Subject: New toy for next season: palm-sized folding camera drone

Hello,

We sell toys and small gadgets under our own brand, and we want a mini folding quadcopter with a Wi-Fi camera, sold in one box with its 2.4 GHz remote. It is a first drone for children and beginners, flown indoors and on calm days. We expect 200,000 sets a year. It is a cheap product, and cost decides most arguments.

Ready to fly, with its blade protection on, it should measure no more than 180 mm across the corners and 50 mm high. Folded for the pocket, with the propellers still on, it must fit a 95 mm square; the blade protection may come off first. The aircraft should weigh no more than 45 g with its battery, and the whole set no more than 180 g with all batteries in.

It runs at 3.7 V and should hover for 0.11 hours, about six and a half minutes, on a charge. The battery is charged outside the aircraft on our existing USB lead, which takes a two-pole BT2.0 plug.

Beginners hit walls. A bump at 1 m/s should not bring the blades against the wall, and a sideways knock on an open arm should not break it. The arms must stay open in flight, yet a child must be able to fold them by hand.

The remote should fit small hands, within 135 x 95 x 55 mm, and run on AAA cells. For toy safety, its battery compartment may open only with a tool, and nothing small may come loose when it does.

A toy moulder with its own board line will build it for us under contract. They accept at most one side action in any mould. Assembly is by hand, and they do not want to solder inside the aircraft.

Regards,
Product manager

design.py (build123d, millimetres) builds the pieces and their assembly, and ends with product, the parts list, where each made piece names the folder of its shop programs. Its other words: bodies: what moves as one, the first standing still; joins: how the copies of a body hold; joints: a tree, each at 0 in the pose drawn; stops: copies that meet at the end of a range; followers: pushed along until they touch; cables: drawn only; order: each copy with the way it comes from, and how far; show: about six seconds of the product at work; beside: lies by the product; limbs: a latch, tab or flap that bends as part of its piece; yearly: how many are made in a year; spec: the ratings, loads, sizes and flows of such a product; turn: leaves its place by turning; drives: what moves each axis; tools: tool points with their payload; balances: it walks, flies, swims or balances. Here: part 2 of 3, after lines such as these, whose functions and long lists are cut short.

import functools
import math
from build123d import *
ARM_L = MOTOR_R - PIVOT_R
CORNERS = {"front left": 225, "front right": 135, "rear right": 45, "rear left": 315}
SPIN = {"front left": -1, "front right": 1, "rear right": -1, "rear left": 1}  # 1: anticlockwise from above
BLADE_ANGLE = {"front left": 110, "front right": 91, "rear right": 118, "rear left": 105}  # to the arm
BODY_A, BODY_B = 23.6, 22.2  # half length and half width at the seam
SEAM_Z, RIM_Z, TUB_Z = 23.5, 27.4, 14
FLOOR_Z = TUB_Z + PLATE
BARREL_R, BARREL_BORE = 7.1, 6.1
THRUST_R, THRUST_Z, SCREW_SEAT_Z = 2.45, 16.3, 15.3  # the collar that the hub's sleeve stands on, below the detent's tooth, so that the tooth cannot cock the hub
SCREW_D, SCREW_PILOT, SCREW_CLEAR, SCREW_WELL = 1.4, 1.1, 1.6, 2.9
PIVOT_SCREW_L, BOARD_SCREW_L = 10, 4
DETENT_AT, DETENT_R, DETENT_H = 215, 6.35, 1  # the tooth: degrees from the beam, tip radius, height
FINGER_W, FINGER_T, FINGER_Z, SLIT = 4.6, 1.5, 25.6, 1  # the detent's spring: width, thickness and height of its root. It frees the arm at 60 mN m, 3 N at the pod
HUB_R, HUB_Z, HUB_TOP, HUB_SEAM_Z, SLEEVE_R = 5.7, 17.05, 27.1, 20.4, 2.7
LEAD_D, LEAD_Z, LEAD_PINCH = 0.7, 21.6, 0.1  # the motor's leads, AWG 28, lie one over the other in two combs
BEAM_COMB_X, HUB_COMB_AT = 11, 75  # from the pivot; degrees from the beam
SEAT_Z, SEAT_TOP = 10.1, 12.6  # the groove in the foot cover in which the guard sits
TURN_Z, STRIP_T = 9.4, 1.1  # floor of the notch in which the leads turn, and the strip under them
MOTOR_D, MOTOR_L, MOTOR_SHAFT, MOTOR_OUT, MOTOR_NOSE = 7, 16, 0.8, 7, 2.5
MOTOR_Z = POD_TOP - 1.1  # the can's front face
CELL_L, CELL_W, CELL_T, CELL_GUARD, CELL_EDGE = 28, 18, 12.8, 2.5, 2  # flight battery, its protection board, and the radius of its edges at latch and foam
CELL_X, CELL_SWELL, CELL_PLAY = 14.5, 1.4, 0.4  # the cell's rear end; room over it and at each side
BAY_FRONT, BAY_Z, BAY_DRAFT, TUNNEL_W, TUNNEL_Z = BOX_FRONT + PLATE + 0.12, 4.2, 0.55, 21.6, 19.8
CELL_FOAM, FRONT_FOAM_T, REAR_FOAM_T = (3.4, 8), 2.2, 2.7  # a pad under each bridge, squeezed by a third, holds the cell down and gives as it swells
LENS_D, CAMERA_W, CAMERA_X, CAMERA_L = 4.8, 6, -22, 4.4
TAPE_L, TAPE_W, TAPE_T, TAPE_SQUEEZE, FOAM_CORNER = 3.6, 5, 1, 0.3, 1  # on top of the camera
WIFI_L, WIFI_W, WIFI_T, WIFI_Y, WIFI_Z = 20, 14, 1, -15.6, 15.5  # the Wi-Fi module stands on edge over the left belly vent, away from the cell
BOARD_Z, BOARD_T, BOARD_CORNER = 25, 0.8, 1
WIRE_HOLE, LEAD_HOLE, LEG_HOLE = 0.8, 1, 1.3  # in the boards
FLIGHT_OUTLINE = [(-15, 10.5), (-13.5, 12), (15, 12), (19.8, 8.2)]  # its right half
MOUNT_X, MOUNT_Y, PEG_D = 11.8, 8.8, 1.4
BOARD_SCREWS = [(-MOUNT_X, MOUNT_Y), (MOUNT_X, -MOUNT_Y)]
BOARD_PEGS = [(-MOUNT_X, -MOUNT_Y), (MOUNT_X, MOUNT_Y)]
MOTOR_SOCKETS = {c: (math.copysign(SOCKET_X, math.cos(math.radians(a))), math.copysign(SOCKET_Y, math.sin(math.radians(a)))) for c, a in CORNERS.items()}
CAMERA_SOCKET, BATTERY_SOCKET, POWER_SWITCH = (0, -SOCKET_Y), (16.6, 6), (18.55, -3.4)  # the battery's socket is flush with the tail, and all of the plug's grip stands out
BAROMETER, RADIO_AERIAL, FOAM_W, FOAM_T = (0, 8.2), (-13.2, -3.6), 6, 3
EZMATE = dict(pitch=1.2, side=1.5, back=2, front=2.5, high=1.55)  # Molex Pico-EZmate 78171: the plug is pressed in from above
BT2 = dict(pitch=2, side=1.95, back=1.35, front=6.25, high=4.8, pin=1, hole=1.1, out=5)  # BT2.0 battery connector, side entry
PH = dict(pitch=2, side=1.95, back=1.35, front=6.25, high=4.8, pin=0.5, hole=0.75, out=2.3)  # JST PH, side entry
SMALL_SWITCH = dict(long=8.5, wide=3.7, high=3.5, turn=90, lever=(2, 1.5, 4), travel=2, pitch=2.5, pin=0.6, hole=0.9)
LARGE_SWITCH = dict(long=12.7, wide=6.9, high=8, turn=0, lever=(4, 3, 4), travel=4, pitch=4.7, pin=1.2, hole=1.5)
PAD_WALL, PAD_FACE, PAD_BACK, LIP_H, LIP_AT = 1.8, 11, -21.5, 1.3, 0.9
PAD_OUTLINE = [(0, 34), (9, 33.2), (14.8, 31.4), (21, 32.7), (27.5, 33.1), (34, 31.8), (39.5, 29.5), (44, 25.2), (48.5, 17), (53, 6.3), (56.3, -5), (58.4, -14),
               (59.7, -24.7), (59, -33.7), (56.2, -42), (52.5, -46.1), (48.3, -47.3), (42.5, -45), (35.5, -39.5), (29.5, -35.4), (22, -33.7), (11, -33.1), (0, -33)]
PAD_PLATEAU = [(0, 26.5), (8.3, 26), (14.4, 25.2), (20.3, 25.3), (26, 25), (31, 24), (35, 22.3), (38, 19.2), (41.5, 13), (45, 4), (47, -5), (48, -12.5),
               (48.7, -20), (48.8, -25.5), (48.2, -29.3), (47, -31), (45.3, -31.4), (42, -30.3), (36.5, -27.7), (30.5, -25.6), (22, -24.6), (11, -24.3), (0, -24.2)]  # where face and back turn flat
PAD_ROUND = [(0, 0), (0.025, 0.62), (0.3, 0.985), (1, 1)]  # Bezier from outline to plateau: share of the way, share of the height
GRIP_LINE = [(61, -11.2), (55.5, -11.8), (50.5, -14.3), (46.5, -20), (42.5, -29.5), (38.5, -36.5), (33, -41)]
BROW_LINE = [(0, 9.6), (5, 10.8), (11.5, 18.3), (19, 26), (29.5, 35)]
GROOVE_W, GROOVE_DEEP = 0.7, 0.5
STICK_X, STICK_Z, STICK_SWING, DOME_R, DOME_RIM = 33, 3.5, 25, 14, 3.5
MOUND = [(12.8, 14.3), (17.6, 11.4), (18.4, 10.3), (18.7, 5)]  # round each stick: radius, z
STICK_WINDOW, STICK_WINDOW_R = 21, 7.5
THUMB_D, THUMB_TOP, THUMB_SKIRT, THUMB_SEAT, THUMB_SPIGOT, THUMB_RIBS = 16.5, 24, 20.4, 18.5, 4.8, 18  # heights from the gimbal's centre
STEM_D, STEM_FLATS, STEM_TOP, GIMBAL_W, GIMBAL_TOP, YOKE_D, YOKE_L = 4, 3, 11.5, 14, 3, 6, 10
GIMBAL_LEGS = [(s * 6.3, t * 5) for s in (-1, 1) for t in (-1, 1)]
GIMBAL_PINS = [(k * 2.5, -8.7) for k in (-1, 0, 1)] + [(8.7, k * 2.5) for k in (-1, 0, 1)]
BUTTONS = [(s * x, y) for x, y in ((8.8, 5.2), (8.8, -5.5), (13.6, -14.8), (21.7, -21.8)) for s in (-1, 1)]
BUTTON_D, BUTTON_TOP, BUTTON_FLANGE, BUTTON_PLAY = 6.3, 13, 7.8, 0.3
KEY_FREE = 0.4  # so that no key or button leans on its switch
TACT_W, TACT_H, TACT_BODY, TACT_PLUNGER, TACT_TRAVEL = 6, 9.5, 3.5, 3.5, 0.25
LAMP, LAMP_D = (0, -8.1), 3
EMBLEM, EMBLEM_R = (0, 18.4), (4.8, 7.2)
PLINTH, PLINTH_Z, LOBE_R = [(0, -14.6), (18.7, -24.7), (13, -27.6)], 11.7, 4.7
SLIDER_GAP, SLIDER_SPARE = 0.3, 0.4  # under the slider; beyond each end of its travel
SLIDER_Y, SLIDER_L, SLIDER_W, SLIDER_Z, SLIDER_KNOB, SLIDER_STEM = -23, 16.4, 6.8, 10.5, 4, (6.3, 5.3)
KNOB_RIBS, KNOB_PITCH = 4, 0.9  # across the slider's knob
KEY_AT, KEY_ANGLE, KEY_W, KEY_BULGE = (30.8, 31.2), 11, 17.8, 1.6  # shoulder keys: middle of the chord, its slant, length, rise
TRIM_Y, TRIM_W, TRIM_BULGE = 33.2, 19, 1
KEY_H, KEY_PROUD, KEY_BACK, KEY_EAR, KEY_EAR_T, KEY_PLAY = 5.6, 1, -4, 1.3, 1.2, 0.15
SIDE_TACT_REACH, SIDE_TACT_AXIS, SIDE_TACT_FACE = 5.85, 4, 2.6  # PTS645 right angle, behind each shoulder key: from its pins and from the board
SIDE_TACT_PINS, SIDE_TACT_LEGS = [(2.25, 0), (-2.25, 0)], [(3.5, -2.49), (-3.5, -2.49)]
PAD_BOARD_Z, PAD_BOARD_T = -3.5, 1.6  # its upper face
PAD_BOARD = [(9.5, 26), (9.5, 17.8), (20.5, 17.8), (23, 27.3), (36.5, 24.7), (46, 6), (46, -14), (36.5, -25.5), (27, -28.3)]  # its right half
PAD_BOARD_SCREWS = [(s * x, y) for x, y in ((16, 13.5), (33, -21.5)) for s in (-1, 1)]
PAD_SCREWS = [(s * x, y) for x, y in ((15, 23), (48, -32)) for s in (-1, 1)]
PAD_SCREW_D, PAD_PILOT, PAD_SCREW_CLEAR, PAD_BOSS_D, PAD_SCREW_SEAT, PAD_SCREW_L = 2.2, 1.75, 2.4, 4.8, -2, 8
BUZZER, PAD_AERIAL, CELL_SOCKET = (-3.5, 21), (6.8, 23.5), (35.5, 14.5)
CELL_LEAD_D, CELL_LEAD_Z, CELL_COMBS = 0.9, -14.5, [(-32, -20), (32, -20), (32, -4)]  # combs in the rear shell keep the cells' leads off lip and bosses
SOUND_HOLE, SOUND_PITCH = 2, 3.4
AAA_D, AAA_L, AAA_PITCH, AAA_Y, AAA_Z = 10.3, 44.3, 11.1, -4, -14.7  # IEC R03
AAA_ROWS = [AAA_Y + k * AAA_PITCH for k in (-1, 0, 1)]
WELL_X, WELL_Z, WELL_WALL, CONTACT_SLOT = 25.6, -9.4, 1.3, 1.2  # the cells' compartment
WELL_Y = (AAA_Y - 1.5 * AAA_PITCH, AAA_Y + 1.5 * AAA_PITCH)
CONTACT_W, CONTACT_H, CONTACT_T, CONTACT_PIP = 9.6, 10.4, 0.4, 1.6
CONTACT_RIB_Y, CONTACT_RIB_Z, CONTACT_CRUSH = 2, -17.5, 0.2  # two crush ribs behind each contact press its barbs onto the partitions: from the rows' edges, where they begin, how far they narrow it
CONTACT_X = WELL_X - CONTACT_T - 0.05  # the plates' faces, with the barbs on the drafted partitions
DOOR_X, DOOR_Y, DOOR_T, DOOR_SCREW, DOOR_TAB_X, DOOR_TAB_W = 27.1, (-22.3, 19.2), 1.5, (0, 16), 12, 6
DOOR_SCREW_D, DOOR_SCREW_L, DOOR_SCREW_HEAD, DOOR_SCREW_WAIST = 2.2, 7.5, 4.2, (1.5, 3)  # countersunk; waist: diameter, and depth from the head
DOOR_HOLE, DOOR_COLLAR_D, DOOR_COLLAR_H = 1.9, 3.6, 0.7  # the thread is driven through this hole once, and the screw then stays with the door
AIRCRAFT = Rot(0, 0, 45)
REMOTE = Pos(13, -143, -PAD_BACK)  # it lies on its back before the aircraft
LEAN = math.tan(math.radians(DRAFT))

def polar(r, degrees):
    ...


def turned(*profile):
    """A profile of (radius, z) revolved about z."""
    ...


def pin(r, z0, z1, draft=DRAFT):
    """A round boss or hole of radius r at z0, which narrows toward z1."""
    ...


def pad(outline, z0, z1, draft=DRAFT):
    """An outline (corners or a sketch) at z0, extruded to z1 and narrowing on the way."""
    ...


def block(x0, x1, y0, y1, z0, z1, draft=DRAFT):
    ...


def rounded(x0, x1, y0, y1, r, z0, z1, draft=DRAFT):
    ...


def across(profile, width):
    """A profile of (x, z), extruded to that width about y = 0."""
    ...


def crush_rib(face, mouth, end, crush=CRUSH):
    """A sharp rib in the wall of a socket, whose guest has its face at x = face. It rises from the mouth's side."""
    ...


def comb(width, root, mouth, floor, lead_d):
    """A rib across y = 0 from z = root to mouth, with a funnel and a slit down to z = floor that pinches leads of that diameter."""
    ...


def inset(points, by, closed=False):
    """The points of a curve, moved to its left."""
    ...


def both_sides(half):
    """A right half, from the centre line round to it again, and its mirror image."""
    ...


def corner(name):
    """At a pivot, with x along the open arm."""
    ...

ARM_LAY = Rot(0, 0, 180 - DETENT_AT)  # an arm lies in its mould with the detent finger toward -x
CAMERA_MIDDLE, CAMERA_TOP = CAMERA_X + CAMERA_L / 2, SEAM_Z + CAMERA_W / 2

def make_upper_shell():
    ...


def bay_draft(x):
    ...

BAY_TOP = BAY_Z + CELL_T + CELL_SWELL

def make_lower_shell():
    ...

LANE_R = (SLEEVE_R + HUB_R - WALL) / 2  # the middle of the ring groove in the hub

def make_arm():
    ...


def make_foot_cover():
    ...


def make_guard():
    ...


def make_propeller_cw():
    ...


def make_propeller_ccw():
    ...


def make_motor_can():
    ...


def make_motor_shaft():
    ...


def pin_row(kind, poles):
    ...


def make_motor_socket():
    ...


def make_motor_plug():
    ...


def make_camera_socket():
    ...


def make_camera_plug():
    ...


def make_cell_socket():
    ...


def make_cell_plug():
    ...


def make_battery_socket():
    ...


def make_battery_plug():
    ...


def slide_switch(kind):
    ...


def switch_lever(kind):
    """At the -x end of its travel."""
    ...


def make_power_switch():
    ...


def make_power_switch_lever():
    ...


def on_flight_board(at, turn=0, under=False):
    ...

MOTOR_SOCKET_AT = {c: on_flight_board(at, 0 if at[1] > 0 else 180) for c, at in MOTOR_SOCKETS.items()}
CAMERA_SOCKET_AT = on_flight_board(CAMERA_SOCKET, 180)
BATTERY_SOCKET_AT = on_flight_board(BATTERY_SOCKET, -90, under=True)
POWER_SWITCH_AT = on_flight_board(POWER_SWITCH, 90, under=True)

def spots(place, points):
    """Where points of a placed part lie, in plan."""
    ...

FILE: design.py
FLIGHT_EDGE = FLIGHT_OUTLINE + [(x, -y) for x, y in FLIGHT_OUTLINE[::-1]]


def make_flight_board():
    rows = [(BATTERY_SOCKET_AT, BT2, 2), (POWER_SWITCH_AT, SMALL_SWITCH, 3)]
    with BuildPart() as board:
        with BuildSketch() as plan:
            Polygon(*FLIGHT_EDGE[::-1], align=None)
            fillet(plan.vertices(), BOARD_CORNER)
            with Locations(RADIO_AERIAL):
                Circle(WIRE_HOLE / 2, mode=Mode.SUBTRACT)
            with Locations(*BOARD_SCREWS, *BOARD_PEGS):
                Circle(SCREW_CLEAR / 2, mode=Mode.SUBTRACT)
            for at, kind, poles in rows:
                with Locations(*spots(at, pin_row(kind, poles))):
                    Circle(kind["hole"] / 2, mode=Mode.SUBTRACT)
        extrude(amount=BOARD_T)
    return board.part


def make_barometer_foam():
    with BuildPart() as foam:
        with BuildSketch():
            RectangleRounded(FOAM_W, FOAM_W, FOAM_CORNER)
        extrude(amount=FOAM_T)
    return foam.part


def make_camera_tape():
    with BuildPart() as tape:
        with BuildSketch():
            RectangleRounded(TAPE_L, TAPE_W, FOAM_CORNER)
        extrude(amount=TAPE_T)
    return tape.part


def battery_foam(thick):
    with BuildPart() as foam:
        with BuildSketch():
            RectangleRounded(*CELL_FOAM, FOAM_CORNER)
        extrude(amount=thick)
    return foam.part


def make_front_battery_foam():
    return battery_foam(FRONT_FOAM_T)


def make_rear_battery_foam():
    return battery_foam(REAR_FOAM_T)


WIFI_RIBBON_X = -7


def make_wifi_module():
    with BuildPart() as module:
        add(rounded(-WIFI_L / 2, WIFI_L / 2, -WIFI_W / 2, WIFI_W / 2, 0.5, 0, WIFI_T, 0))
        for x, y, long, wide, high in ((0, 0, 7, 7, 0.9), (6.3, 2.5, 4, 4, 0.9), (6.3, -3, 3.2, 2.5, 0.8), (WIFI_RIBBON_X, 0, 3, 9, 1)):  # video and Wi-Fi chip, flash, crystal, ribbon socket
            with Locations((x, y, WIFI_T + high / 2)):
                Box(long, wide, high)
    return module.part


def make_camera_head():
    """Looks along -x, with the front of its holder at the origin."""
    out = BODY_A + CAMERA_X + 0.2
    with BuildPart() as head:
        Box(CAMERA_L, CAMERA_W, CAMERA_W, align=(Align.MIN, Align.CENTER, Align.CENTER))
        with Locations(Rot(0, -90, 0)):
            add(turned((0, 0), (LENS_D / 2, 0), (LENS_D / 2, out - 0.3), (LENS_D / 2 - 0.3, out), (1.6, out), (1, out - 0.6), (0.6, out - 0.4), (0, out - 0.3)))
    return head.part


def make_flight_battery():
    with BuildPart() as battery:
        with BuildSketch(Plane.XZ) as side:
            Rectangle(CELL_L, CELL_T, align=(Align.MAX, Align.MIN))
            fillet([side.vertices().group_by(Axis.X)[-1].sort_by(Axis.Y)[0], side.vertices().group_by(Axis.X)[0].sort_by(Axis.Y)[-1]], CELL_EDGE)
        extrude(amount=CELL_W / 2, both=True)
        with BuildSketch(Plane.YZ):
            RectangleRounded(CELL_W, CELL_T, 1.5, align=(Align.CENTER, Align.MIN))
        extrude(amount=-CELL_L, mode=Mode.INTERSECT)
        add(block(-0.5, CELL_GUARD, 1.5 - CELL_W / 2, CELL_W / 2 - 1.5, CELL_EDGE, CELL_T - 0.5, 0))  # protection board under the sleeve: it stands out over the latch, and is pushed home
    return battery.part


def tapping_screw(d, length):
    """Pan head with a cross recess; the shank points to -z."""
    head, high = 0.95 * d, 0.83 * d
    with BuildPart() as screw:
        add(turned((0, -length), (0.1 * d, -length), (d / 2, 0.8 * d - length), (d / 2, 0), (head, 0), (head, 0.55 * high), (0.68 * head, high), (0, high)))
        with PolarLocations(0, 2, 0, 180):
            add(block(-0.5 * d, 0.5 * d, -0.11 * d, 0.11 * d, high, 0.4 * high, 5), mode=Mode.SUBTRACT)
    return screw.part


def make_pivot_screw():
    return tapping_screw(SCREW_D, PIVOT_SCREW_L)


def make_board_screw():
    return tapping_screw(SCREW_D, BOARD_SCREW_L)


# ================================================================ remote
def ring(points, z):
    """A smooth closed outline through points that run clockwise."""
    return Wire([Edge.make_spline([Vector(x, y, z) for x, y in points], periodic=True, parameters=list(range(len(points) + 1)))])


def pad_outline(by=0.0):
    return inset(both_sides(PAD_OUTLINE), -by, closed=True)


@functools.cache
def cushion(front, wall=0.0):
    """The outer body of the front or rear shell, or the room that lies so far inside it."""
    way, far = (1, PAD_FACE - wall) if front else (-1, PAD_BACK + wall)
    near = (0 if front else LIP_H) - way * wall / 4
    edge, plateau, rings = pad_outline(wall), both_sides(PAD_PLATEAU), []
    for k in range(7):
        t = k / 6
        inward, up = (sum(math.comb(3, i) * t**i * (1 - t) ** (3 - i) * p[j] for i, p in enumerate(PAD_ROUND)) for j in (0, 1))
        rings.append(ring([(a + (c - a) * inward, b + (d - b) * inward) for (a, b), (c, d) in zip(edge, plateau)], near + (far - near) * up))
    return Solid.make_loft(rings)


def lip_body(by, z0, z1):
    return Solid.extrude(Face(ring(pad_outline(by), z0)), (0, 0, z1 - z0))


KEY_PLACES = [Pos(s * KEY_AT[0], KEY_AT[1], 0) * Rot(0, 0, -s * KEY_ANGLE) for s in (-1, 1)]
TRIM_PLACE = Pos(0, TRIM_Y, 0)
KEY_SEATS = [*((place, KEY_W) for place in KEY_PLACES), (TRIM_PLACE, TRIM_W)]


def key_notches(way, play=KEY_PLAY):
    """Half of each opening for the shoulder keys and the trim."""
    return [place * block(-w / 2 - play, w / 2 + play, KEY_BACK - 0.05, 5, -way * 2, way * (KEY_H / 2 + play), 0) for place, w in KEY_SEATS]


def key_stops(way):
    """Ribs beside those openings, which guide the keys and stop their ears, and one behind the trim."""
    far = PAD_FACE if way > 0 else PAD_BACK
    with BuildPart() as ribs:
        for place, w in KEY_SEATS:
            free = KEY_PLAY if place is TRIM_PLACE else KEY_FREE
            for side in (-1, 1):
                add(place * block(side * (w / 2 + KEY_PLAY + 0.02), side * (w / 2 + KEY_PLAY + 1.6), KEY_BACK + KEY_EAR_T + free - abs(far) * LEAN, 2, far, 0))
        add(TRIM_PLACE * block(-3, 3, KEY_BACK - 1.55, KEY_BACK - 0.06, far, 0))
        add(cushion(way > 0, PAD_WALL * 0.7), mode=Mode.INTERSECT)
    return ribs.part


def mound(wall=0.0):
    top, *flank = inset(MOUND, -wall)
    return turned((0, MOUND[0][1] - wall), (top[0], MOUND[0][1] - wall), *flank, (0, flank[-1][1]))


def groove_plan(points):
    with BuildSketch() as plan:
        with BuildLine():
            left, right = Spline(*inset(points, GROOVE_W / 2)), Spline(*inset(points, -GROOVE_W / 2))
            Line(left @ 0, right @ 0)
            Line(left @ 1, right @ 1)
        make_face()
    return plan.sketch


STICKS = [(-STICK_X, 0), (STICK_X, 0)]


@functools.cache
def make_front_shell():
    ceiling, sleeve_end = PAD_FACE - PAD_WALL, PAD_BOARD_Z + TACT_H + 1 + KEY_FREE
    (_, crest), (tip_x, tip_y), (base_x, base_y) = PLINTH
    with BuildPart() as shell:
        add(cushion(True))
        add(lip_body(LIP_AT - 0.05, -1, LIP_H + 0.1), mode=Mode.SUBTRACT)
        with Locations(*STICKS):
            add(mound())
        with Locations(EMBLEM):
            inner, outer = EMBLEM_R
            add(turned((inner - 0.3, PAD_FACE - 0.2), (outer + 0.3, PAD_FACE - 0.2), (outer - 0.6, PAD_FACE + 0.5), (inner + 0.5, PAD_FACE + 0.5)))
        with BuildSketch(mode=Mode.PRIVATE) as plinth:
            with BuildLine():
                ThreePointArc((-tip_x, tip_y), (0, crest), (tip_x, tip_y))
                for side in (-1, 1):
                    TangentArc((side * base_x, base_y), (side * tip_x, tip_y), tangent=(side, 0))
                Line((-base_x, base_y), (base_x, base_y))
            make_face()
        add(pad(plinth.sketch, ceiling - 0.5, PLINTH_Z, 0))
        for first, second in zip(BUTTONS[4:6], BUTTONS[6:]):  # the lobes that carry the lower buttons
            with BuildSketch(Plane.XY.offset(ceiling)):
                SlotCenterPoint((Vector(first) + Vector(second)) / 2, second, 2 * LOBE_R)
            extrude(amount=PAD_WALL + 0.3)
        add(cushion(True, PAD_WALL), mode=Mode.SUBTRACT)
        with Locations(*STICKS):
            add(mound(PAD_WALL - 0.2), mode=Mode.SUBTRACT)
            with Locations((0, 0, STICK_Z)):
                Sphere(DOME_R + 0.4, mode=Mode.SUBTRACT)
            add(rounded(-STICK_WINDOW / 2, STICK_WINDOW / 2, -STICK_WINDOW / 2, STICK_WINDOW / 2, STICK_WINDOW_R, ceiling, PAD_FACE + 5, 0), mode=Mode.SUBTRACT)
        with Locations(*BUTTONS):
            add(pin(BUTTON_D / 2 + 1.35, ceiling + 0.5, sleeve_end))
            add(pin((BUTTON_D + BUTTON_PLAY) / 2 + 0.05, sleeve_end, PAD_FACE + 1), mode=Mode.SUBTRACT)
        with Locations(LAMP):
            add(pin(LAMP_D / 2 + 0.2, ceiling - 1, PAD_FACE + 1), mode=Mode.SUBTRACT)
        travel = LARGE_SWITCH["travel"]
        with BuildSketch(Plane.XY.offset(SLIDER_Z)):
            with Locations((0, SLIDER_Y)):
                SlotOverall(SLIDER_L + travel + 2 * SLIDER_SPARE, SLIDER_W + 2 * SLIDER_GAP)
        extrude(amount=3, mode=Mode.SUBTRACT)
        with Locations((0, SLIDER_Y, SLIDER_Z)):
            Box(SLIDER_STEM[0] + travel + 2 * SLIDER_SPARE, SLIDER_STEM[1] + 2 * SLIDER_GAP, 5, mode=Mode.SUBTRACT)
        for places, end in ((PAD_SCREWS, 0), (PAD_BOARD_SCREWS, PAD_BOARD_Z)):
            with Locations(*places):
                add(pin(PAD_BOSS_D / 2 + (ceiling - end) * LEAN, ceiling + 0.6, end))
                add(pin(PAD_PILOT / 2 + 0.03, end, ceiling - 0.5, 0.5), mode=Mode.SUBTRACT)
        add(key_stops(1))
        add(key_notches(1), mode=Mode.SUBTRACT)
        with BuildPart(mode=Mode.SUBTRACT):  # the lines round the grips and the brow
            for line in (GRIP_LINE, [(-x, y) for x, y in GRIP_LINE], [(-x, y) for x, y in BROW_LINE[:0:-1]] + BROW_LINE):
                add(pad(groove_plan(line), -1, PAD_FACE + 1, 0))
            add(cushion(True, GROOVE_DEEP), mode=Mode.SUBTRACT)
    return shell.part


DOOR_Z = PAD_BACK + DOOR_T
CONTACT_GAPS = [(-1, (AAA_ROWS[0] + AAA_ROWS[1]) / 2), (1, (AAA_ROWS[1] + AAA_ROWS[2]) / 2)]  # where a rib parts two contacts
CONTACT_TAGS = [(-WELL_X + CONTACT_SLOT / 2, AAA_ROWS[0]), (WELL_X - CONTACT_SLOT / 2, AAA_ROWS[2])]


def cell_well():
    """The cells' compartment and the door's recess, open to the back."""
    more, inner, end = (WELL_Z - DOOR_Z) * LEAN, WELL_X - CONTACT_SLOT, (AAA_PITCH - CONTACT_W) / 2 - 0.05
    with BuildPart() as well:
        with BuildSketch(Plane.YZ) as section:
            Polygon((WELL_Y[0] - more, DOOR_Z), (WELL_Y[1] + more, DOOR_Z), (WELL_Y[1], WELL_Z), (WELL_Y[0], WELL_Z), align=None)
            fillet(section.vertices().group_by(Axis.Y)[-1], WELL_WALL / 2)
        extrude(amount=DOOR_X, both=True)
        add(block(-WELL_X - more, WELL_X + more, *DOOR_Y, DOOR_Z, WELL_Z + 1), mode=Mode.INTERSECT)
        for side, y in CONTACT_GAPS:  # partitions that hold the contacts, notched for their springs and pips
            edges = [WELL_Y[0] - 1, *(row + s * 3.9 for row in AAA_ROWS for s in (-1, 1)), WELL_Y[1] + 1]
            for y0, y1 in zip(edges[::2], edges[1::2]):
                add(block(side * (inner - 1.2), side * inner, y0, y1, WELL_Z + 0.1, DOOR_Z + 0.3, 0.55), mode=Mode.SUBTRACT)
            for stop in (y, *WELL_Y):  # the slots' ends centre each contact, so that both its barbs lie on a partition
                add(block(side * (inner - 0.5), side * (WELL_X + 1), stop - end, stop + end, WELL_Z + 0.1, DOOR_Z + 0.5, 0.55), mode=Mode.SUBTRACT)
        for _, y in CONTACT_GAPS:
            add(block(0.5 - inner, inner - 0.5, y - 0.6, y + 0.6, WELL_Z + 0.1, WELL_Z - 2.5), mode=Mode.SUBTRACT)
        add(rounded(-DOOR_X - 0.15, DOOR_X + 0.15, DOOR_Y[0] - 0.15, DOOR_Y[1] + 0.15, 2.15, PAD_BACK - 1, DOOR_Z, 0))
    return well.part


def tab_slots():
    return [block(x - DOOR_TAB_W / 2 - 0.4, x + DOOR_TAB_W / 2 + 0.4, DOOR_Y[0] - 2.4, WELL_Y[0] + 0.3, WELL_Z + WELL_WALL + 1, DOOR_Z) for x in (-DOOR_TAB_X, DOOR_TAB_X)]


def door_pilot():
    """With a recess for the collar on the door."""
    r, seat = DOOR_COLLAR_D / 2 + 0.15, DOOR_Z + DOOR_COLLAR_H
    return Pos(*DOOR_SCREW) * turned((0, PAD_BACK), (r, PAD_BACK), (r, seat), (PAD_PILOT / 2 + 0.03, seat), (PAD_PILOT / 2 - 0.02, DOOR_Z + 6.6), (0, DOOR_Z + 6.6))


def screw_wells():
    return [Pos(*at) * pin(PAD_SCREW_D + 0.35, PAD_BACK - 0.5, PAD_SCREW_SEAT) for at in PAD_SCREWS]


@functools.cache
def make_rear_shell():
    floor, wall = PAD_BACK + PAD_WALL, WELL_WALL + 0.2
    with BuildPart() as shell:
        add(cushion(False))
        with BuildPart(mode=Mode.SUBTRACT):  # leaves the lip
            add(block(-70, 70, -60, 50, 0, LIP_H + 1, 0))
            add(lip_body(LIP_AT + 0.05, -1, LIP_H + 2), mode=Mode.SUBTRACT)
        add(cushion(False, PAD_WALL), mode=Mode.SUBTRACT)
        with BuildPart() as compartment:
            add(block(-WELL_X - wall, WELL_X + wall, WELL_Y[0] - wall, WELL_Y[1] + wall, floor - 0.5, WELL_Z + WELL_WALL))
            add(block(-DOOR_X - 1.3, DOOR_X + 1.3, DOOR_Y[0] - 1.3, DOOR_Y[1] + 1.3, floor - 0.5, DOOR_Z + WELL_WALL))
            ledge = compartment.faces().filter_by(Plane.XY).sort_by(Axis.Z)[1]
            fillet(ledge.inner_wires()[0].edges(), WELL_WALL / 2)
        with Locations(DOOR_SCREW):
            add(pin(PAD_BOSS_D / 2 + 0.1, floor, DOOR_Z + 7.4))
        with Locations(*CELL_COMBS):
            add(comb(4, floor - 0.3, CELL_LEAD_Z + 1.6, CELL_LEAD_Z - 1, CELL_LEAD_D))
        with Locations(*PAD_SCREWS):
            add(pin(PAD_SCREW_D + 1.65, floor - 0.5, 0))
            add(pin(PAD_SCREW_CLEAR / 2, PAD_SCREW_SEAT - 0.5, 0.5, 0), mode=Mode.SUBTRACT)
        add(key_stops(-1))
        add([place * block(-w / 2 - 2, w / 2 + 2, KEY_BACK, 5, 0, LIP_H + 1, 0) for place, w in KEY_SEATS], mode=Mode.SUBTRACT)
        add([cell_well(), door_pilot(), *tab_slots(), *screw_wells(), *key_notches(-1)], mode=Mode.SUBTRACT)
        with Locations(*[(x, y, WELL_Z + WELL_WALL / 2) for x, y in CONTACT_TAGS]):
            Box(CONTACT_SLOT, 2.6, WELL_WALL + 0.2, mode=Mode.SUBTRACT)
        for side, gap in CONTACT_GAPS:
            rib_rows = (WELL_Y[0] + CONTACT_RIB_Y, gap - CONTACT_RIB_Y, gap + CONTACT_RIB_Y, WELL_Y[1] - CONTACT_RIB_Y)
            with Locations(*[Pos(0, y, 0) * Rot(0, 0, 180 * (side < 0)) for y in rib_rows]):
                add(crush_rib(WELL_X, CONTACT_RIB_Z, WELL_Z + 0.1, CONTACT_CRUSH))
        with Locations((0, DOOR_Y[1] + 4.4, floor)):  # sound holes, which the buzzer faces
            with GridLocations(SOUND_PITCH, SOUND_PITCH, 5, 2):
                Cylinder(SOUND_HOLE / 2, 6, mode=Mode.SUBTRACT)
    return shell.part


def make_battery_door():
    sink, collar = (DOOR_SCREW_HEAD - DOOR_HOLE) / 2 + 0.1, DOOR_Z + DOOR_COLLAR_H
    with BuildPart() as door:
        add(rounded(-DOOR_X, DOOR_X, *DOOR_Y, 2, PAD_BACK, DOOR_Z, 0))
        with Locations(*[Pos(x, 0, 0) * Rot(0, 0, 90) for x in (-DOOR_TAB_X, DOOR_TAB_X)]):
            edge = DOOR_Y[0]
            add(across([(edge, DOOR_Z - 0.5), (edge + 2.6, DOOR_Z - 0.5), (edge + 2.6, DOOR_Z + 1.2), (edge - 1.6, DOOR_Z + 1.2), (edge - 1.6, DOOR_Z + 0.4), (edge - 1, DOOR_Z + 0.08), (edge, DOOR_Z + 0.08)], DOOR_TAB_W))
        with Locations(DOOR_SCREW):
            add(pin(DOOR_COLLAR_D / 2, DOOR_Z, collar, 5))
            add(turned((0, PAD_BACK), (DOOR_SCREW_HEAD / 2 + 0.1, PAD_BACK), (DOOR_HOLE / 2, PAD_BACK + sink), (DOOR_HOLE / 2, collar), (0, collar)), mode=Mode.SUBTRACT)
        with Locations((DOOR_SCREW[0] + 8, DOOR_Y[1], PAD_BACK)):
            Box(6, 2.4, 1.2, mode=Mode.SUBTRACT)  # for a fingernail
    return door.part


def make_door_screw():
    r, (waist, depth) = DOOR_SCREW_D / 2, DOOR_SCREW_WAIST
    with BuildPart() as screw:
        add(turned((0, -DOOR_SCREW_L), (0.5, -DOOR_SCREW_L), (r, 0.9 - DOOR_SCREW_L), (r, -depth), (waist / 2, -depth), (waist / 2, (waist - DOOR_SCREW_HEAD) / 2), (DOOR_SCREW_HEAD / 2, 0), (0, 0)))
        with PolarLocations(0, 2, 0, 180):
            add(block(-1.1, 1.1, -0.25, 0.25, 0, -0.8, 5), mode=Mode.SUBTRACT)
    return screw.part


def make_remote_screw():
    return tapping_screw(PAD_SCREW_D, PAD_SCREW_L)


def stem(z0, z1, less=0.0):
    """The gimbal's stem: round, with two flats."""
    with BuildPart() as part:
        with BuildSketch(Plane.XY.offset(z0)):
            Circle((STEM_D - less) / 2)
            Rectangle(STEM_D + 1, STEM_FLATS - less, mode=Mode.INTERSECT)
        extrude(amount=z1 - z0)
    return part.part


def make_gimbal():
    """The origin is where its two axes cross."""
    seat = PAD_BOARD_Z - STICK_Z
    with BuildPart() as base:
        add(block(-GIMBAL_W / 2, GIMBAL_W / 2, -GIMBAL_W / 2, GIMBAL_W / 2, seat, GIMBAL_TOP, 0))
        with Locations(Rot(0, 0, 0), Rot(0, 0, -90)):
            add(block(GIMBAL_W / 2, GIMBAL_W / 2 + 2.8, -4.7, 4.7, seat, GIMBAL_TOP - 0.5, 0))  # the two potentiometers
        Box(YOKE_L + 0.1, YOKE_L, YOKE_D + 1, mode=Mode.SUBTRACT)
        Cylinder(1.05, GIMBAL_W - 1, rotation=(0, 90, 0), mode=Mode.SUBTRACT)
        for spot, d in ((GIMBAL_LEGS, 1), (GIMBAL_PINS, 0.7)):
            with Locations(*[(x, y, seat - 1.2) for x, y in spot]):
                Cylinder(d / 2, 3)
    return base.part


def make_gimbal_yoke():
    with BuildPart() as yoke:
        Cylinder(YOKE_D / 2, YOKE_L, rotation=(0, 90, 0))
        Cylinder(1, GIMBAL_W - 1.2, rotation=(0, 90, 0))
        Box(YOKE_L - 2.4, STEM_FLATS + 0.1, YOKE_D, mode=Mode.SUBTRACT)
        Cylinder(0.85, YOKE_D, rotation=(90, 0, 0), mode=Mode.SUBTRACT)
    return yoke.part


def make_gimbal_lever():
    with BuildPart() as lever:
        Cylinder(STEM_D / 2 + 0.3, STEM_FLATS - 0.1, rotation=(90, 0, 0))
        Cylinder(0.8, YOKE_D - 0.6, rotation=(90, 0, 0))
        add(stem(0, STEM_TOP))
    return lever.part


def make_stick_dome():
    inside, rim, neck, boss = DOME_R - 1.1, DOME_RIM, 3.6, STEM_TOP - 4.5
    height = lambda radius, r: math.sqrt(radius**2 - r**2)
    with BuildPart() as dome:
        with BuildSketch(Plane.XZ):
            with BuildLine():
                skirt = height(DOME_R, rim + 1)
                Line((skirt, rim), (skirt, rim + 1))
                RadiusArc((skirt, rim + 1), (neck, height(DOME_R, neck)), -DOME_R)
                Polyline((neck, height(DOME_R, neck)), (neck - 0.2, THUMB_SEAT), (THUMB_SPIGOT / 2, THUMB_SEAT), (THUMB_SPIGOT / 2, THUMB_SEAT + 2.6), (THUMB_SPIGOT / 2 - 0.4, THUMB_SEAT + 3), (0, THUMB_SEAT + 3),
                         (0, THUMB_SEAT + 1.7), (1.15, THUMB_SEAT + 1.7), (1.3, boss), (3.1, boss), (3.2, height(inside, 3.2)))
                RadiusArc((3.2, height(inside, 3.2)), (height(inside, rim + 1), rim + 1), inside)
                Polyline((height(inside, rim + 1), rim + 1), (height(inside, rim + 1) + 0.03, rim), (skirt, rim))
            make_face()
        revolve(axis=Axis.Z)
        add(stem(boss, STEM_TOP, -0.02), mode=Mode.SUBTRACT)
        with PolarLocations(0, 2):
            add(crush_rib(STEM_D / 2, boss + 0.2, STEM_TOP))
    return dome.part


def make_thumb_cap():
    r, dish, skirt, bore = THUMB_D / 2, 4.5, THUMB_SKIRT, THUMB_SPIGOT / 2 - 0.01
    with BuildPart() as cap:
        with BuildSketch(Plane.XZ):
            with BuildLine():
                TangentArc((0, THUMB_TOP - 0.5), (dish, THUMB_TOP), tangent=(1, 0))
                Line((dish, THUMB_TOP), (r - 0.8, THUMB_TOP - 0.6))
                TangentArc((r - 0.8, THUMB_TOP - 0.6), (r - 0.05, THUMB_TOP - 1.4), tangent=(1, -0.2))
                Polyline((r - 0.05, THUMB_TOP - 1.4), (r, skirt), (r - 1.1, skirt), (r - 1.2, THUMB_TOP - 2), (3.6, THUMB_TOP - 1.6), (3.5, THUMB_SEAT), (bore + 0.3, THUMB_SEAT), (bore, THUMB_SEAT + 0.3),
                         (bore, THUMB_SEAT + 3.3), (0, THUMB_SEAT + 3.3), (0, THUMB_TOP - 0.5))
            make_face()
        revolve(axis=Axis.Z)
        with PolarLocations(0, 3):
            add(crush_rib(THUMB_SPIGOT / 2, THUMB_SEAT + 0.3, THUMB_SEAT + 3.3))
        with PolarLocations(0, THUMB_RIBS, 10):
            add(Solid.extrude(Face(Wire.make_polygon([(dish + 0.2, -0.6, THUMB_TOP + 0.3), (dish + 0.2, 0.6, THUMB_TOP + 0.3), (dish + 0.2, 0, THUMB_TOP - 0.4)])), (4, 0, -0.9)), mode=Mode.SUBTRACT)
    return cap.part


def make_button():
    foot, r = PAD_BOARD_Z + TACT_H, BUTTON_D / 2
    with BuildPart() as button:
        with BuildSketch(Plane.XZ):
            with BuildLine():
                Polyline((0, foot), (BUTTON_FLANGE / 2, foot), (BUTTON_FLANGE / 2, foot + 1), (r, foot + 1), (r - 0.06, BUTTON_TOP - 0.9))
                TangentArc((r - 0.06, BUTTON_TOP - 0.9), (r - 0.7, BUTTON_TOP - 0.15), tangent=(-0.02, 1))
                TangentArc((0, BUTTON_TOP), (r - 0.7, BUTTON_TOP - 0.15), tangent=(1, 0))
                Line((0, BUTTON_TOP), (0, foot))
            make_face()
        revolve(axis=Axis.Z)
        with BuildPart(mode=Mode.SUBTRACT):  # cored, but for the web that meets the switch
            add(pin(r - 1, foot, BUTTON_TOP - 1.3))
            add(block(-r, r, -0.6, 0.6, BUTTON_TOP, foot - 0.1), mode=Mode.SUBTRACT)
    return button.part


def key(width, bulge):
    """x along its chord, y outward."""
    with BuildPart() as part:
        add(rounded(-width / 2, width / 2, -KEY_H / 2, KEY_H / 2, 1, 0, bulge + KEY_PROUD - KEY_BACK + 0.5).rotate(Axis.X, -90).translate((0, KEY_BACK, 0)))
        with BuildSketch():
            with BuildLine():
                ThreePointArc((-width / 2, KEY_PROUD), (0, KEY_PROUD + bulge), (width / 2, KEY_PROUD))
                Polyline((width / 2, KEY_PROUD), (width / 2, 9), (-width / 2, 9), (-width / 2, KEY_PROUD))
            make_face()
        extrude(amount=KEY_H, both=True, mode=Mode.SUBTRACT)
        with Locations((0, KEY_BACK + KEY_EAR_T / 2, 0)):
            Box(width + 2 * KEY_EAR, KEY_EAR_T, KEY_H - 2.2)  # ears
        for side in (-1, 1):  # cored on both sides of the web that meets the switch
            add(block(side * 0.6, side * (width / 2 - 1.2), 1.2 - KEY_H / 2, KEY_H / 2 - 1.2, 0, KEY_PROUD - KEY_BACK - 0.9).rotate(Axis.X, -90).translate((0, KEY_BACK, 0)), mode=Mode.SUBTRACT)
    return part.part


def make_shoulder_key():
    return key(KEY_W, KEY_BULGE)


def make_aerial_trim():
    return key(TRIM_W, TRIM_BULGE)

def make_slider():
    long, wide, out = LARGE_SWITCH["lever"]
    top, face = PAD_BOARD_Z + LARGE_SWITCH["high"] + out, SLIDER_Z + 1.7
    with BuildPart() as slider:
        with BuildSketch(Plane.XY.offset(SLIDER_Z + SLIDER_GAP)):
            SlotOverall(SLIDER_L, SLIDER_W)
        extrude(amount=face - SLIDER_Z - SLIDER_GAP)
        fillet(slider.edges().group_by(Axis.Z)[-1], 0.5)
        add(block(-SLIDER_KNOB / 2, SLIDER_KNOB / 2, -SLIDER_KNOB / 2, SLIDER_KNOB / 2, face, face + 1.4, 8))
        with GridLocations(KNOB_PITCH, 1, KNOB_RIBS - 1, 1):
            add(across([(-0.35, face + 1.5), (0, face + 1.1), (0.35, face + 1.5)], SLIDER_KNOB), mode=Mode.SUBTRACT)
        add(block(-SLIDER_STEM[0] / 2, SLIDER_STEM[0] / 2, -SLIDER_STEM[1] / 2, SLIDER_STEM[1] / 2, SLIDER_Z + SLIDER_GAP, top - 2.8))
        add(block(-0.01 - long / 2, long / 2 + 0.01, -0.01 - wide / 2, wide / 2 + 0.01, top - 3, top, 0), mode=Mode.SUBTRACT)
        with Locations(*[Rot(0, 0, turn) * Pos(0, y, 0) for turn in (-90, 90) for y in (-long / 4, long / 4)]):
            add(crush_rib(wide / 2, top - 2.7, top))
        add(block(-1.3, 1.3, -1, 1, top, face - 0.5), mode=Mode.SUBTRACT)
    return slider.part


def make_remote_switch():
    return slide_switch(LARGE_SWITCH)


def make_remote_switch_lever():
    return switch_lever(LARGE_SWITCH)


def make_tact_switch():
    side = TACT_W / 2
    with BuildPart() as body:
        add(block(-side, side, -side, side, 0, TACT_BODY, 0))
        with Locations((0, 0, TACT_BODY)):
            Cylinder(TACT_PLUNGER / 2 + 0.05, 2.1 + 2 * TACT_TRAVEL - 0.5, mode=Mode.SUBTRACT)
        with GridLocations(TACT_W + 1.4, 4.5, 2, 2):
            Box(1.6, 0.7, 0.3, align=(Align.CENTER, Align.CENTER, Align.MIN))
    return body.part


def make_tact_plunger():
    with BuildPart() as plunger:
        add(pin(TACT_PLUNGER / 2, TACT_BODY - 0.8, TACT_H, 0))
    return plunger.part


def make_side_tact_switch():
    """Right angle: the pins at the origin, the plunger toward +y."""
    with BuildPart() as body:
        add(block(-3.75, 3.75, -0.86, SIDE_TACT_FACE, 0, 7.3, 0))
        with GridLocations(7.1, 1, 2, 1):
            add(block(-0.2, 0.2, -4.2, 0, 0, 5, 0))  # the steel frame's two cheeks
        with Locations(Pos(0, SIDE_TACT_FACE, SIDE_TACT_AXIS) * Rot(90, 0, 0)):
            Cylinder(TACT_PLUNGER / 2 + 0.05, 2.1, mode=Mode.SUBTRACT)
        with Locations(*[(x, y, -1.2) for x, y in SIDE_TACT_PINS + SIDE_TACT_LEGS]):
            Box(0.4, 0.7, 3)
    return body.part


def make_side_tact_plunger():
    start = SIDE_TACT_FACE - 0.8
    with BuildPart() as plunger:
        with BuildSketch(Plane.XZ.offset(-start)):
            with Locations((0, SIDE_TACT_AXIS)):
                Circle(TACT_PLUNGER / 2)
        extrude(amount=start - SIDE_TACT_REACH)
    return plunger.part


LAMP_PINS = [(-1.27, 0), (1.27, 0)]


def make_lamp():
    """A 3 mm diode on a spacer, from the board to the face."""
    top = PAD_FACE + 0.8 - PAD_BOARD_Z
    with BuildPart() as lamp:
        add(turned((0, 0), (2, 0), (2, top - 4.2), (LAMP_D / 2, top - 4.2), (LAMP_D / 2, top - LAMP_D / 2), (0, top - LAMP_D / 2)))
        with Locations((0, 0, top - LAMP_D / 2)):
            Sphere(LAMP_D / 2, 0)
        with Locations(*[(x, y, -1.2) for x, y in LAMP_PINS]):
            Box(0.5, 0.5, 3)
    return lamp.part


GIMBAL_AT = [Pos(*at, STICK_Z) for at in STICKS]
SIDE_TACT_PLACES = [place * Pos(0, KEY_BACK - SIDE_TACT_REACH, PAD_BOARD_Z) for place in KEY_PLACES]
REMOTE_SWITCH_AT = Pos(0, SLIDER_Y, PAD_BOARD_Z)
LAMP_AT = Pos(*LAMP, PAD_BOARD_Z)
CELL_SOCKET_AT = Pos(*CELL_SOCKET, PAD_BOARD_Z - PAD_BOARD_T) * Rot(180, 0, 0)


def make_remote_board():
    holes = [(PAD_BOARD_SCREWS, PAD_SCREW_CLEAR), (spots(REMOTE_SWITCH_AT, pin_row(LARGE_SWITCH, 3)), LARGE_SWITCH["hole"]), (spots(LAMP_AT, LAMP_PINS), LEAD_HOLE),
             ([PAD_AERIAL], WIRE_HOLE), (spots(CELL_SOCKET_AT, pin_row(PH, 2)), PH["hole"]), *((spots(at, GIMBAL_LEGS), LEG_HOLE) for at in GIMBAL_AT), *((spots(at, GIMBAL_PINS), LEAD_HOLE) for at in GIMBAL_AT),
             *((spots(at, SIDE_TACT_PINS), LEAD_HOLE) for at in SIDE_TACT_PLACES), *((spots(at, SIDE_TACT_LEGS), LEG_HOLE) for at in SIDE_TACT_PLACES)]
    with BuildPart() as board:
        with BuildSketch() as plan:
            Polygon(*both_sides(PAD_BOARD)[::-1], align=None)
            fillet(plan.vertices(), BOARD_CORNER)
            for places, d in holes:
                with Locations(*places):
                    Circle(d / 2, mode=Mode.SUBTRACT)
        extrude(amount=PAD_BOARD_T)
    return board.part


def make_aaa_cell():
    r = AAA_D / 2
    with BuildPart() as cell:
        add(turned((0, 0), (r - 0.4, 0), (r, 0.5), (r, AAA_L - 1.7), (r - 0.4, AAA_L - 1.2), (1.85, AAA_L - 1.2), (1.85, AAA_L), (0, AAA_L)))
    return cell.part


def contact(poles, tag=False):
    """A plate on z = 0 with a pip for each "+" and a conical spring for each "-"; y points to the compartment's floor."""
    places = [(k - (len(poles) - 1) / 2) * AAA_PITCH for k in range(len(poles))]
    wide, wire, coil = CONTACT_W + places[-1] - places[0], 0.5, 2 * CONTACT_X - AAA_L - CONTACT_PIP
    with BuildPart() as part:
        add(rounded(-wide / 2, wide / 2, -CONTACT_H / 2, CONTACT_H / 2, 1, -CONTACT_T, 0, 0))
        with GridLocations(wide - 0.8, 1, 2, 1):
            add(block(-0.4, 0.4, -2, 2, 0, CONTACT_SLOT - CONTACT_T, 0))  # barbs that wedge it in its slot
        if tag:
            add(block(-1, 1, 0, CONTACT_H / 2 + WELL_WALL + 1.4, -CONTACT_T, 0, 0))
        for x, pole in zip(places, poles):
            with Locations((x, 0, 0)):
                if pole == "+":
                    add(turned((0, 0), (2.8, 0), (2, CONTACT_PIP), (0, CONTACT_PIP)))
                else:
                    rise = coil + 0.2 - wire / 2
                    path = Edge.make_helix(rise / 3.5, rise, 3, angle=-20)
                    add(Solid.sweep(Face(Wire.make_circle(wire / 2, Plane(path @ 0, z_dir=path % 0))), path, is_frenet=True))
    return part.part


def make_link_contact():
    return contact("+-")


def make_plus_contact():
    return contact("+", tag=True)


def make_minus_contact():
    return contact("-", tag=True)


# ================================================================ the set, as it stands
ARM_AT = {c: AIRCRAFT * corner(c) for c in CORNERS}
POD_AT = {c: at * Pos(ARM_L, 0, 0) for c, at in ARM_AT.items()}
STICK_AT = [REMOTE * Pos(-STICK_X, 0, STICK_Z) * Rot(-STICK_SWING, 0, 0), REMOTE * Pos(STICK_X, 0, STICK_Z)]
BATTERY_AT = AIRCRAFT * Pos(CELL_X, 0, BAY_Z - bay_draft(CELL_X)) * Rot(0, BAY_DRAFT, 0)
FRONT_FOAM_AT, REAR_FOAM_AT = [AIRCRAFT * Pos(x, 0, BAY_TOP + bay_draft(x)) * Rot(0, 180 - BAY_DRAFT, 0) for x in (-MOUNT_X, MOUNT_X)]
WIFI_AT = AIRCRAFT * Pos(0, WIFI_Y - WIFI_T / 2, WIFI_Z + WIFI_W / 2) * Rot(-90, 0, 0)  # its parts face the flight board


def contact_at(side, y, turn=0):
    return REMOTE * Location(Plane((side * CONTACT_X, y, AAA_Z), x_dir=(0, -side, 0), z_dir=(-side, 0, 0))) * Rot(0, 0, turn)


if __name__ == "__main__":
    arm, foot_cover, guard, can, shaft = make_arm(), make_foot_cover(), make_guard(), make_motor_can(), make_motor_shaft()
    cw, ccw, motor_socket, motor_plug = make_propeller_cw(), make_propeller_ccw(), make_motor_socket(), make_motor_plug()
    pivot_screw, board_screw, remote_screw = make_pivot_screw(), make_board_screw(), make_remote_screw()
    gimbal, yoke, lever, dome, thumb_cap = make_gimbal(), make_gimbal_yoke(), make_gimbal_lever(), make_stick_dome(), make_thumb_cap()
    button, tact, plunger = make_button(), make_tact_switch(), make_tact_plunger()
    shoulder_key, side_tact, side_plunger = make_shoulder_key(), make_side_tact_switch(), make_side_tact_plunger()
    cell, link = make_aaa_cell(), make_link_contact()
    assembly = Compound(children=[
        AIRCRAFT * make_lower_shell(),  # Lower shell-1
        AIRCRAFT * make_upper_shell(),  # Upper shell-1
        *[at * ARM_LAY.inverse() * arm for at in ARM_AT.values()],  # Arm
        *[at * foot_cover for at in POD_AT.values()],  # Foot cover
        *[at * guard for at in POD_AT.values()],  # Guard
        *[at * Pos(0, 0, MOTOR_Z) * can for at in POD_AT.values()],  # Motor can
        *[at * Pos(0, 0, MOTOR_Z) * shaft for at in POD_AT.values()],  # Motor shaft
        *[POD_AT[c] * Rot(0, 0, BLADE_ANGLE[c]) * cw for c in CORNERS if SPIN[c] < 0],  # Propeller CW
        *[POD_AT[c] * Rot(0, 0, BLADE_ANGLE[c]) * ccw for c in CORNERS if SPIN[c] > 0],  # Propeller CCW
        *[at * Pos(0, 0, SCREW_SEAT_Z) * Rot(180, 0, 0) * pivot_screw for at in ARM_AT.values()],  # Pivot screw
        AIRCRAFT * Pos(0, 0, BOARD_Z) * make_flight_board(),  # Flight board-1
        *[AIRCRAFT * on_flight_board(at) * board_screw for at in BOARD_SCREWS],  # Board screw
        *[AIRCRAFT * at * motor_socket for at in MOTOR_SOCKET_AT.values()],  # Motor socket
        *[AIRCRAFT * at * motor_plug for at in MOTOR_SOCKET_AT.values()],  # Motor plug
        AIRCRAFT * CAMERA_SOCKET_AT * make_camera_socket(),  # Camera socket-1
        AIRCRAFT * CAMERA_SOCKET_AT * make_camera_plug(),  # Camera plug-1
        AIRCRAFT * BATTERY_SOCKET_AT * make_battery_socket(),  # Battery socket-1
        AIRCRAFT * BATTERY_SOCKET_AT * make_battery_plug(),  # Battery plug-1
        AIRCRAFT * POWER_SWITCH_AT * make_power_switch(),  # Power switch-1
        AIRCRAFT * POWER_SWITCH_AT * make_power_switch_lever(),  # Power switch lever-1
        AIRCRAFT * on_flight_board(BAROMETER) * make_barometer_foam(),  # Barometer foam-1
        AIRCRAFT * Pos(CAMERA_MIDDLE, 0, CAMERA_TOP) * make_camera_tape(),  # Camera tape-1
        WIFI_AT * make_wifi_module(),  # Wi-Fi module-1
        AIRCRAFT * Pos(CAMERA_X, 0, SEAM_Z) * make_camera_head(),  # Camera head-1
        FRONT_FOAM_AT * make_front_battery_foam(),  # Front battery foam-1
        REAR_FOAM_AT * make_rear_battery_foam(),  # Rear battery foam-1
        BATTERY_AT * make_flight_battery(),  # Flight battery-1
        REMOTE * make_front_shell(),  # Remote front shell-1
        REMOTE * make_rear_shell(),  # Remote rear shell-1
        *[REMOTE * Pos(*at, PAD_SCREW_SEAT) * Rot(180, 0, 0) * remote_screw for at in PAD_SCREWS],  # Remote screw
        REMOTE * Pos(0, 0, PAD_BOARD_Z - PAD_BOARD_T) * make_remote_board(),  # Remote board-1
        *[REMOTE * Pos(*at, PAD_BOARD_Z - PAD_BOARD_T) * Rot(180, 0, 0) * remote_screw for at in PAD_BOARD_SCREWS],  # Remote screw
        *[REMOTE * at * gimbal for at in GIMBAL_AT],  # Gimbal
        *[at * yoke for at in STICK_AT],  # Gimbal yoke
        *[at * lever for at in STICK_AT],  # Gimbal lever
        *[at * dome for at in STICK_AT],  # Stick dome
        *[at * thumb_cap for at in STICK_AT],  # Thumb cap
        *[REMOTE * Pos(*at, 0) * button for at in BUTTONS],  # Button
        *[REMOTE * Pos(*at, PAD_BOARD_Z) * tact for at in BUTTONS],  # Tact switch
        *[REMOTE * Pos(*at, PAD_BOARD_Z) * plunger for at in BUTTONS],  # Tact plunger
        *[REMOTE * at * shoulder_key for at in KEY_PLACES],  # Shoulder key
        *[REMOTE * at * side_tact for at in SIDE_TACT_PLACES],  # Side tact switch
        *[REMOTE * at * side_plunger for at in SIDE_TACT_PLACES],  # Side tact plunger
        REMOTE * TRIM_PLACE * make_aerial_trim(),  # Aerial trim-1
        REMOTE * REMOTE_SWITCH_AT * make_remote_switch(),  # Remote switch-1
        REMOTE * REMOTE_SWITCH_AT * make_remote_switch_lever(),  # Remote switch lever-1
        REMOTE * Pos(-LARGE_SWITCH["travel"] / 2, SLIDER_Y, 0) * make_slider(),  # Slider-1
        REMOTE * LAMP_AT * make_lamp(),  # Lamp-1
        REMOTE * CELL_SOCKET_AT * make_cell_socket(),  # Cell socket-1
        REMOTE * CELL_SOCKET_AT * make_cell_plug(),  # Cell plug-1
        *[REMOTE * Pos(way * (CONTACT_X - CONTACT_PIP - AAA_L), y, AAA_Z) * Rot(0, way * 90, 0) * cell for way, y in zip((1, -1, 1), AAA_ROWS)],  # AAA cell
        *[contact_at(-side, y, 180 * (side < 0)) * link for side, y in CONTACT_GAPS],  # Link contact
        contact_at(1, AAA_ROWS[2]) * make_plus_contact(),  # Plus contact-1
        contact_at(-1, AAA_ROWS[0]) * make_minus_contact(),  # Minus contact-1
        REMOTE * make_battery_door(),  # Battery door-1
        REMOTE * Pos(*DOOR_SCREW, PAD_BACK + 0.1) * Rot(180, 0, 0) * make_door_screw(),  # Door screw-1
    ])


# ================================================================ product
def at(place, x=0, y=0, z=0):
    return [round(v, 4) for v in (place * Pos(x, y, z)).position]


def way(place, x, y, z):
    return [round(v, 5) for v in ((place * Pos(x, y, z)).position - place.position).normalized()]


def copies(name, count):
    return [f"{name}-{k + 1}" for k in range(count)]


def moulded(folder, finish, material="ABS", **more):
    return {"folder": folder, "material": material, "finish": finish, **more}


def bought(name, material, finish, grams, **more):
    return {"bought": name, "material": material, "finish": finish, "grams": grams, **more}


def cable(d, finish, *points):
    """points: (body, place, point, direction)."""
    return {"d": d, "finish": finish, "through": [[body, at(place, *p), way(place, *v)] for body, place, p, v in points]}


UP, DOWN = [0, 0, 1], [0, 0, -1]
AFT = way(AIRCRAFT, 1, 0, 0)
BLACK, WHITE, GREY, RED = "#1f1e26 plastic", "#d2d4f0 plastic", "#45434d plastic", "#a8141e plastic"
NUMBER = {c: k + 1 for k, c in enumerate(CORNERS)}
PROPELLER = {"front left": "Propeller CW-1", "front right": "Propeller CCW-1", "rear right": "Propeller CW-2", "rear left": "Propeller CCW-2"}
BATTERY_FOAMS = ["Front battery foam-1", "Rear battery foam-1"]
CONTACTS = [*copies("Link contact", 2), "Plus contact-1", "Minus contact-1"]
STICK_AXES = {"left": ("throttle", "yaw"), "right": ("pitch", "roll")}
# With these propellers the motors give 73 to 81 g of thrust on a full cell (25,000 rpm, 1.3 A each) and 61 to 68 g at 3.7 V.
# The aircraft's 42.5 g hover at 18,500 rpm on 2.4 A: 7.4 minutes to the low-battery landing, 8.9 to an empty cell.
MOTOR_RPM, MOTOR_OHMS = 45000, 1.1  # unloaded; of the winding
MOTOR = f"coreless motor 7 x 16, shaft 0.8, 3.7 V, {MOTOR_RPM} rpm, {MOTOR_OHMS} ohm"
GIMBAL = "thumb joystick module, two 10 k potentiometers, 25 degrees each way"  # sprung to the middle, but for the throttle, which a friction pad holds
TACT = "tactile switch 6 x 6 x 9.5, surface mount, 1.6 N"
SIDE_TACT = "tactile switch PTS645, 6 x 6, right angle, plunger 5.85, 1.6 N"
POWER = "slider SS12D00 with bent pins, 1 pole 2 ways, 2 mm travel, 0.3 A"
REMOTE_POWER = "upright slider 12.7 x 6.9 x 8, pins 4.7 apart, 1 pole 2 ways, 4 mm travel, 1 A"
GUARD_PULL, ROTOR_TURNS = 32, 1440
FINGER_BOX = [[-DETENT_R - 0.05, -FINGER_W / 2 - 0.4, HUB_Z - 0.1], [-SLEEVE_R - 0.3, FINGER_W / 2 + 0.4, FINGER_Z]]


def motor_lead(c, k):
    """From the brush cap round the foot, up the duct, through the combs in beam and hub, on round the pivot and through the lug to its plug."""
    arm, pivot, s = f"{c} arm", ARM_AT[c], 2 * k - 1
    duct, level, plug_at = ARM_L - MOTOR_D / 2 - 0.85, LEAD_Z + 0.4 * s, AIRCRAFT * MOTOR_SOCKET_AT[c]
    x, end, high = 0.4 * s, EZMATE["front"], EZMATE["high"] - 0.55
    outward = math.copysign(1, MOTOR_SOCKETS[c][0] * MOTOR_SOCKETS[c][1])
    pole = -s * EZMATE["pitch"] / 2
    return cable(LEAD_D, (("red", "blue"), ("white", "black"))[SPIN[c] > 0][k] + " plastic",
                 (arm, pivot, (ARM_L, x, MOTOR_Z - MOTOR_L + 0.4), DOWN), (arm, pivot, (ARM_L, x, SEAT_TOP), DOWN), (arm, pivot, ((ARM_L + duct) / 2, x, TURN_Z + 1.1), (-1, 0, 0)),
                 (arm, pivot, (duct, x, SEAT_TOP), UP), (arm, pivot, (duct, x, level - 2.6), UP), (arm, pivot, (BEAM_COMB_X + 1, 0, level), (-1, 0, 0)), (arm, pivot, (LANE_R + 2.4, -0.3, level), (-1, 0, 0)),
                 (arm, pivot, (*polar(LANE_R, 28), level), (*polar(1, 122), 0)), (arm, pivot, (*polar(LANE_R, HUB_COMB_AT), level), (*polar(1, HUB_COMB_AT + 90), 0)),
                 ("frame", pivot, (*polar(LANE_R, 140), HUB_Z + 1 + 0.5 * s), (*polar(1, 222), -1.1)), ("frame", pivot, (-BARREL_R, -x, FLOOR_Z + 1.2), (-1, 0, 0.1)),
                 ("frame", plug_at, (outward * 5.8 + x, end + 1.6 - x, -4.5), UP), ("frame", plug_at, (outward * 3.4 + pole, end + 2.6 - x, high), (-outward, 0, 0.3)),
                 ("frame", plug_at, (pole, end, high), (0, -1, 0)))


def camera_lead(k):
    """From the pads along the Wi-Fi module's upper edge, in a bow over the flight board, to its plug."""
    plug_at, x = AIRCRAFT * CAMERA_SOCKET_AT, pin_row(EZMATE, 3)[k][0]
    return cable(0.6, ("red", "black", "yellow")[k] + " plastic", ("frame", plug_at, (x, EZMATE["front"], EZMATE["high"] - 0.55), (0, 1, 0)),
                 ("frame", WIFI_AT, (2.5 - x, 1 - WIFI_W / 2, WIFI_T + 1.6), (0.4, -1, -0.3)), ("frame", WIFI_AT, (4 - x, 0.6 - WIFI_W / 2, WIFI_T), (0, 0.5, -1)))


def battery_lead(k):
    """30 mm long. It hangs in a bow under the tail, with slack to draw the plug while the cell is latched"""
    y, z, mouth = BATTERY_SOCKET[1] + pin_row(BT2, 2)[k][0], BOARD_Z - BT2["high"] / 2, BATTERY_SOCKET[0] + BT2["front"] + BT2["out"]
    low, sag = BAY_TOP - 3.4, BAY_TOP - 8.6
    return cable(1.1, ("red", "black")[k] + " plastic", ("frame", AIRCRAFT, (CELL_X + CELL_GUARD, y, low), (1, 0, 0)), ("frame", AIRCRAFT, (mouth - 1.5, y + 0.5, sag), (1, 0.1, 0)),
                 ("frame", AIRCRAFT, (mouth + 4.5, y + 1, (sag + z) / 2 + 1), (0, 0, 1)), ("frame", AIRCRAFT, (mouth, y, z), (-1, 0, 0)))


def cell_lead(plus):
    """From its tag through the combs to the plug. The bow after the last comb is long enough to plug it in before the shells close."""
    (left, front), (right, _), (_, last) = CELL_COMBS
    side, tag_z = 1 if plus else -1, WELL_Z + WELL_WALL + 1
    z, pole = CELL_LEAD_Z + 0.5 * side, side * PH["pitch"] / 2
    start = ("frame", REMOTE, (side * WELL_X, CONTACT_TAGS[plus][1], tag_z), (side, 0, 0))
    if plus:
        way_in = [((right, last + 6, z + 2), (0, -1, -0.6)), ((right, last, z), (0, -1, 0)), ((right + 4, last - 7, z), (1, -0.5, 0))]
    else:
        way_in = [((left, front + 2.5, z + 1), (0, -1, -0.6)), ((left, front, z), (0, -1, 0)), ((left + 6, front - 6, z), (1, 0, 0)), ((right - 6, front - 6, z), (1, 0, 0)), ((right, front, z), (0, 1, 0)),
                  ((right + 4, last - 7, z), (1, 0.3, 0))]
    bow = [((right + 12, last - 1, z), (0, 1, 0)), ((right + 8, last + 6, z + 1), (-1, 0, 0.3))]
    return cable(CELL_LEAD_D, "red plastic" if plus else "black plastic", start, *(("frame", REMOTE, *point) for point in way_in + bow),
                 ("frame", REMOTE * CELL_SOCKET_AT, (pole, PH["front"] + PH["out"], PH["high"] / 2), (0, -1, 0)))


bodies = {"frame": ["Lower shell-1"]}
joints, stops, limbs, followers, drives, joins, arm_steps = [], [], [], [], [], [], []
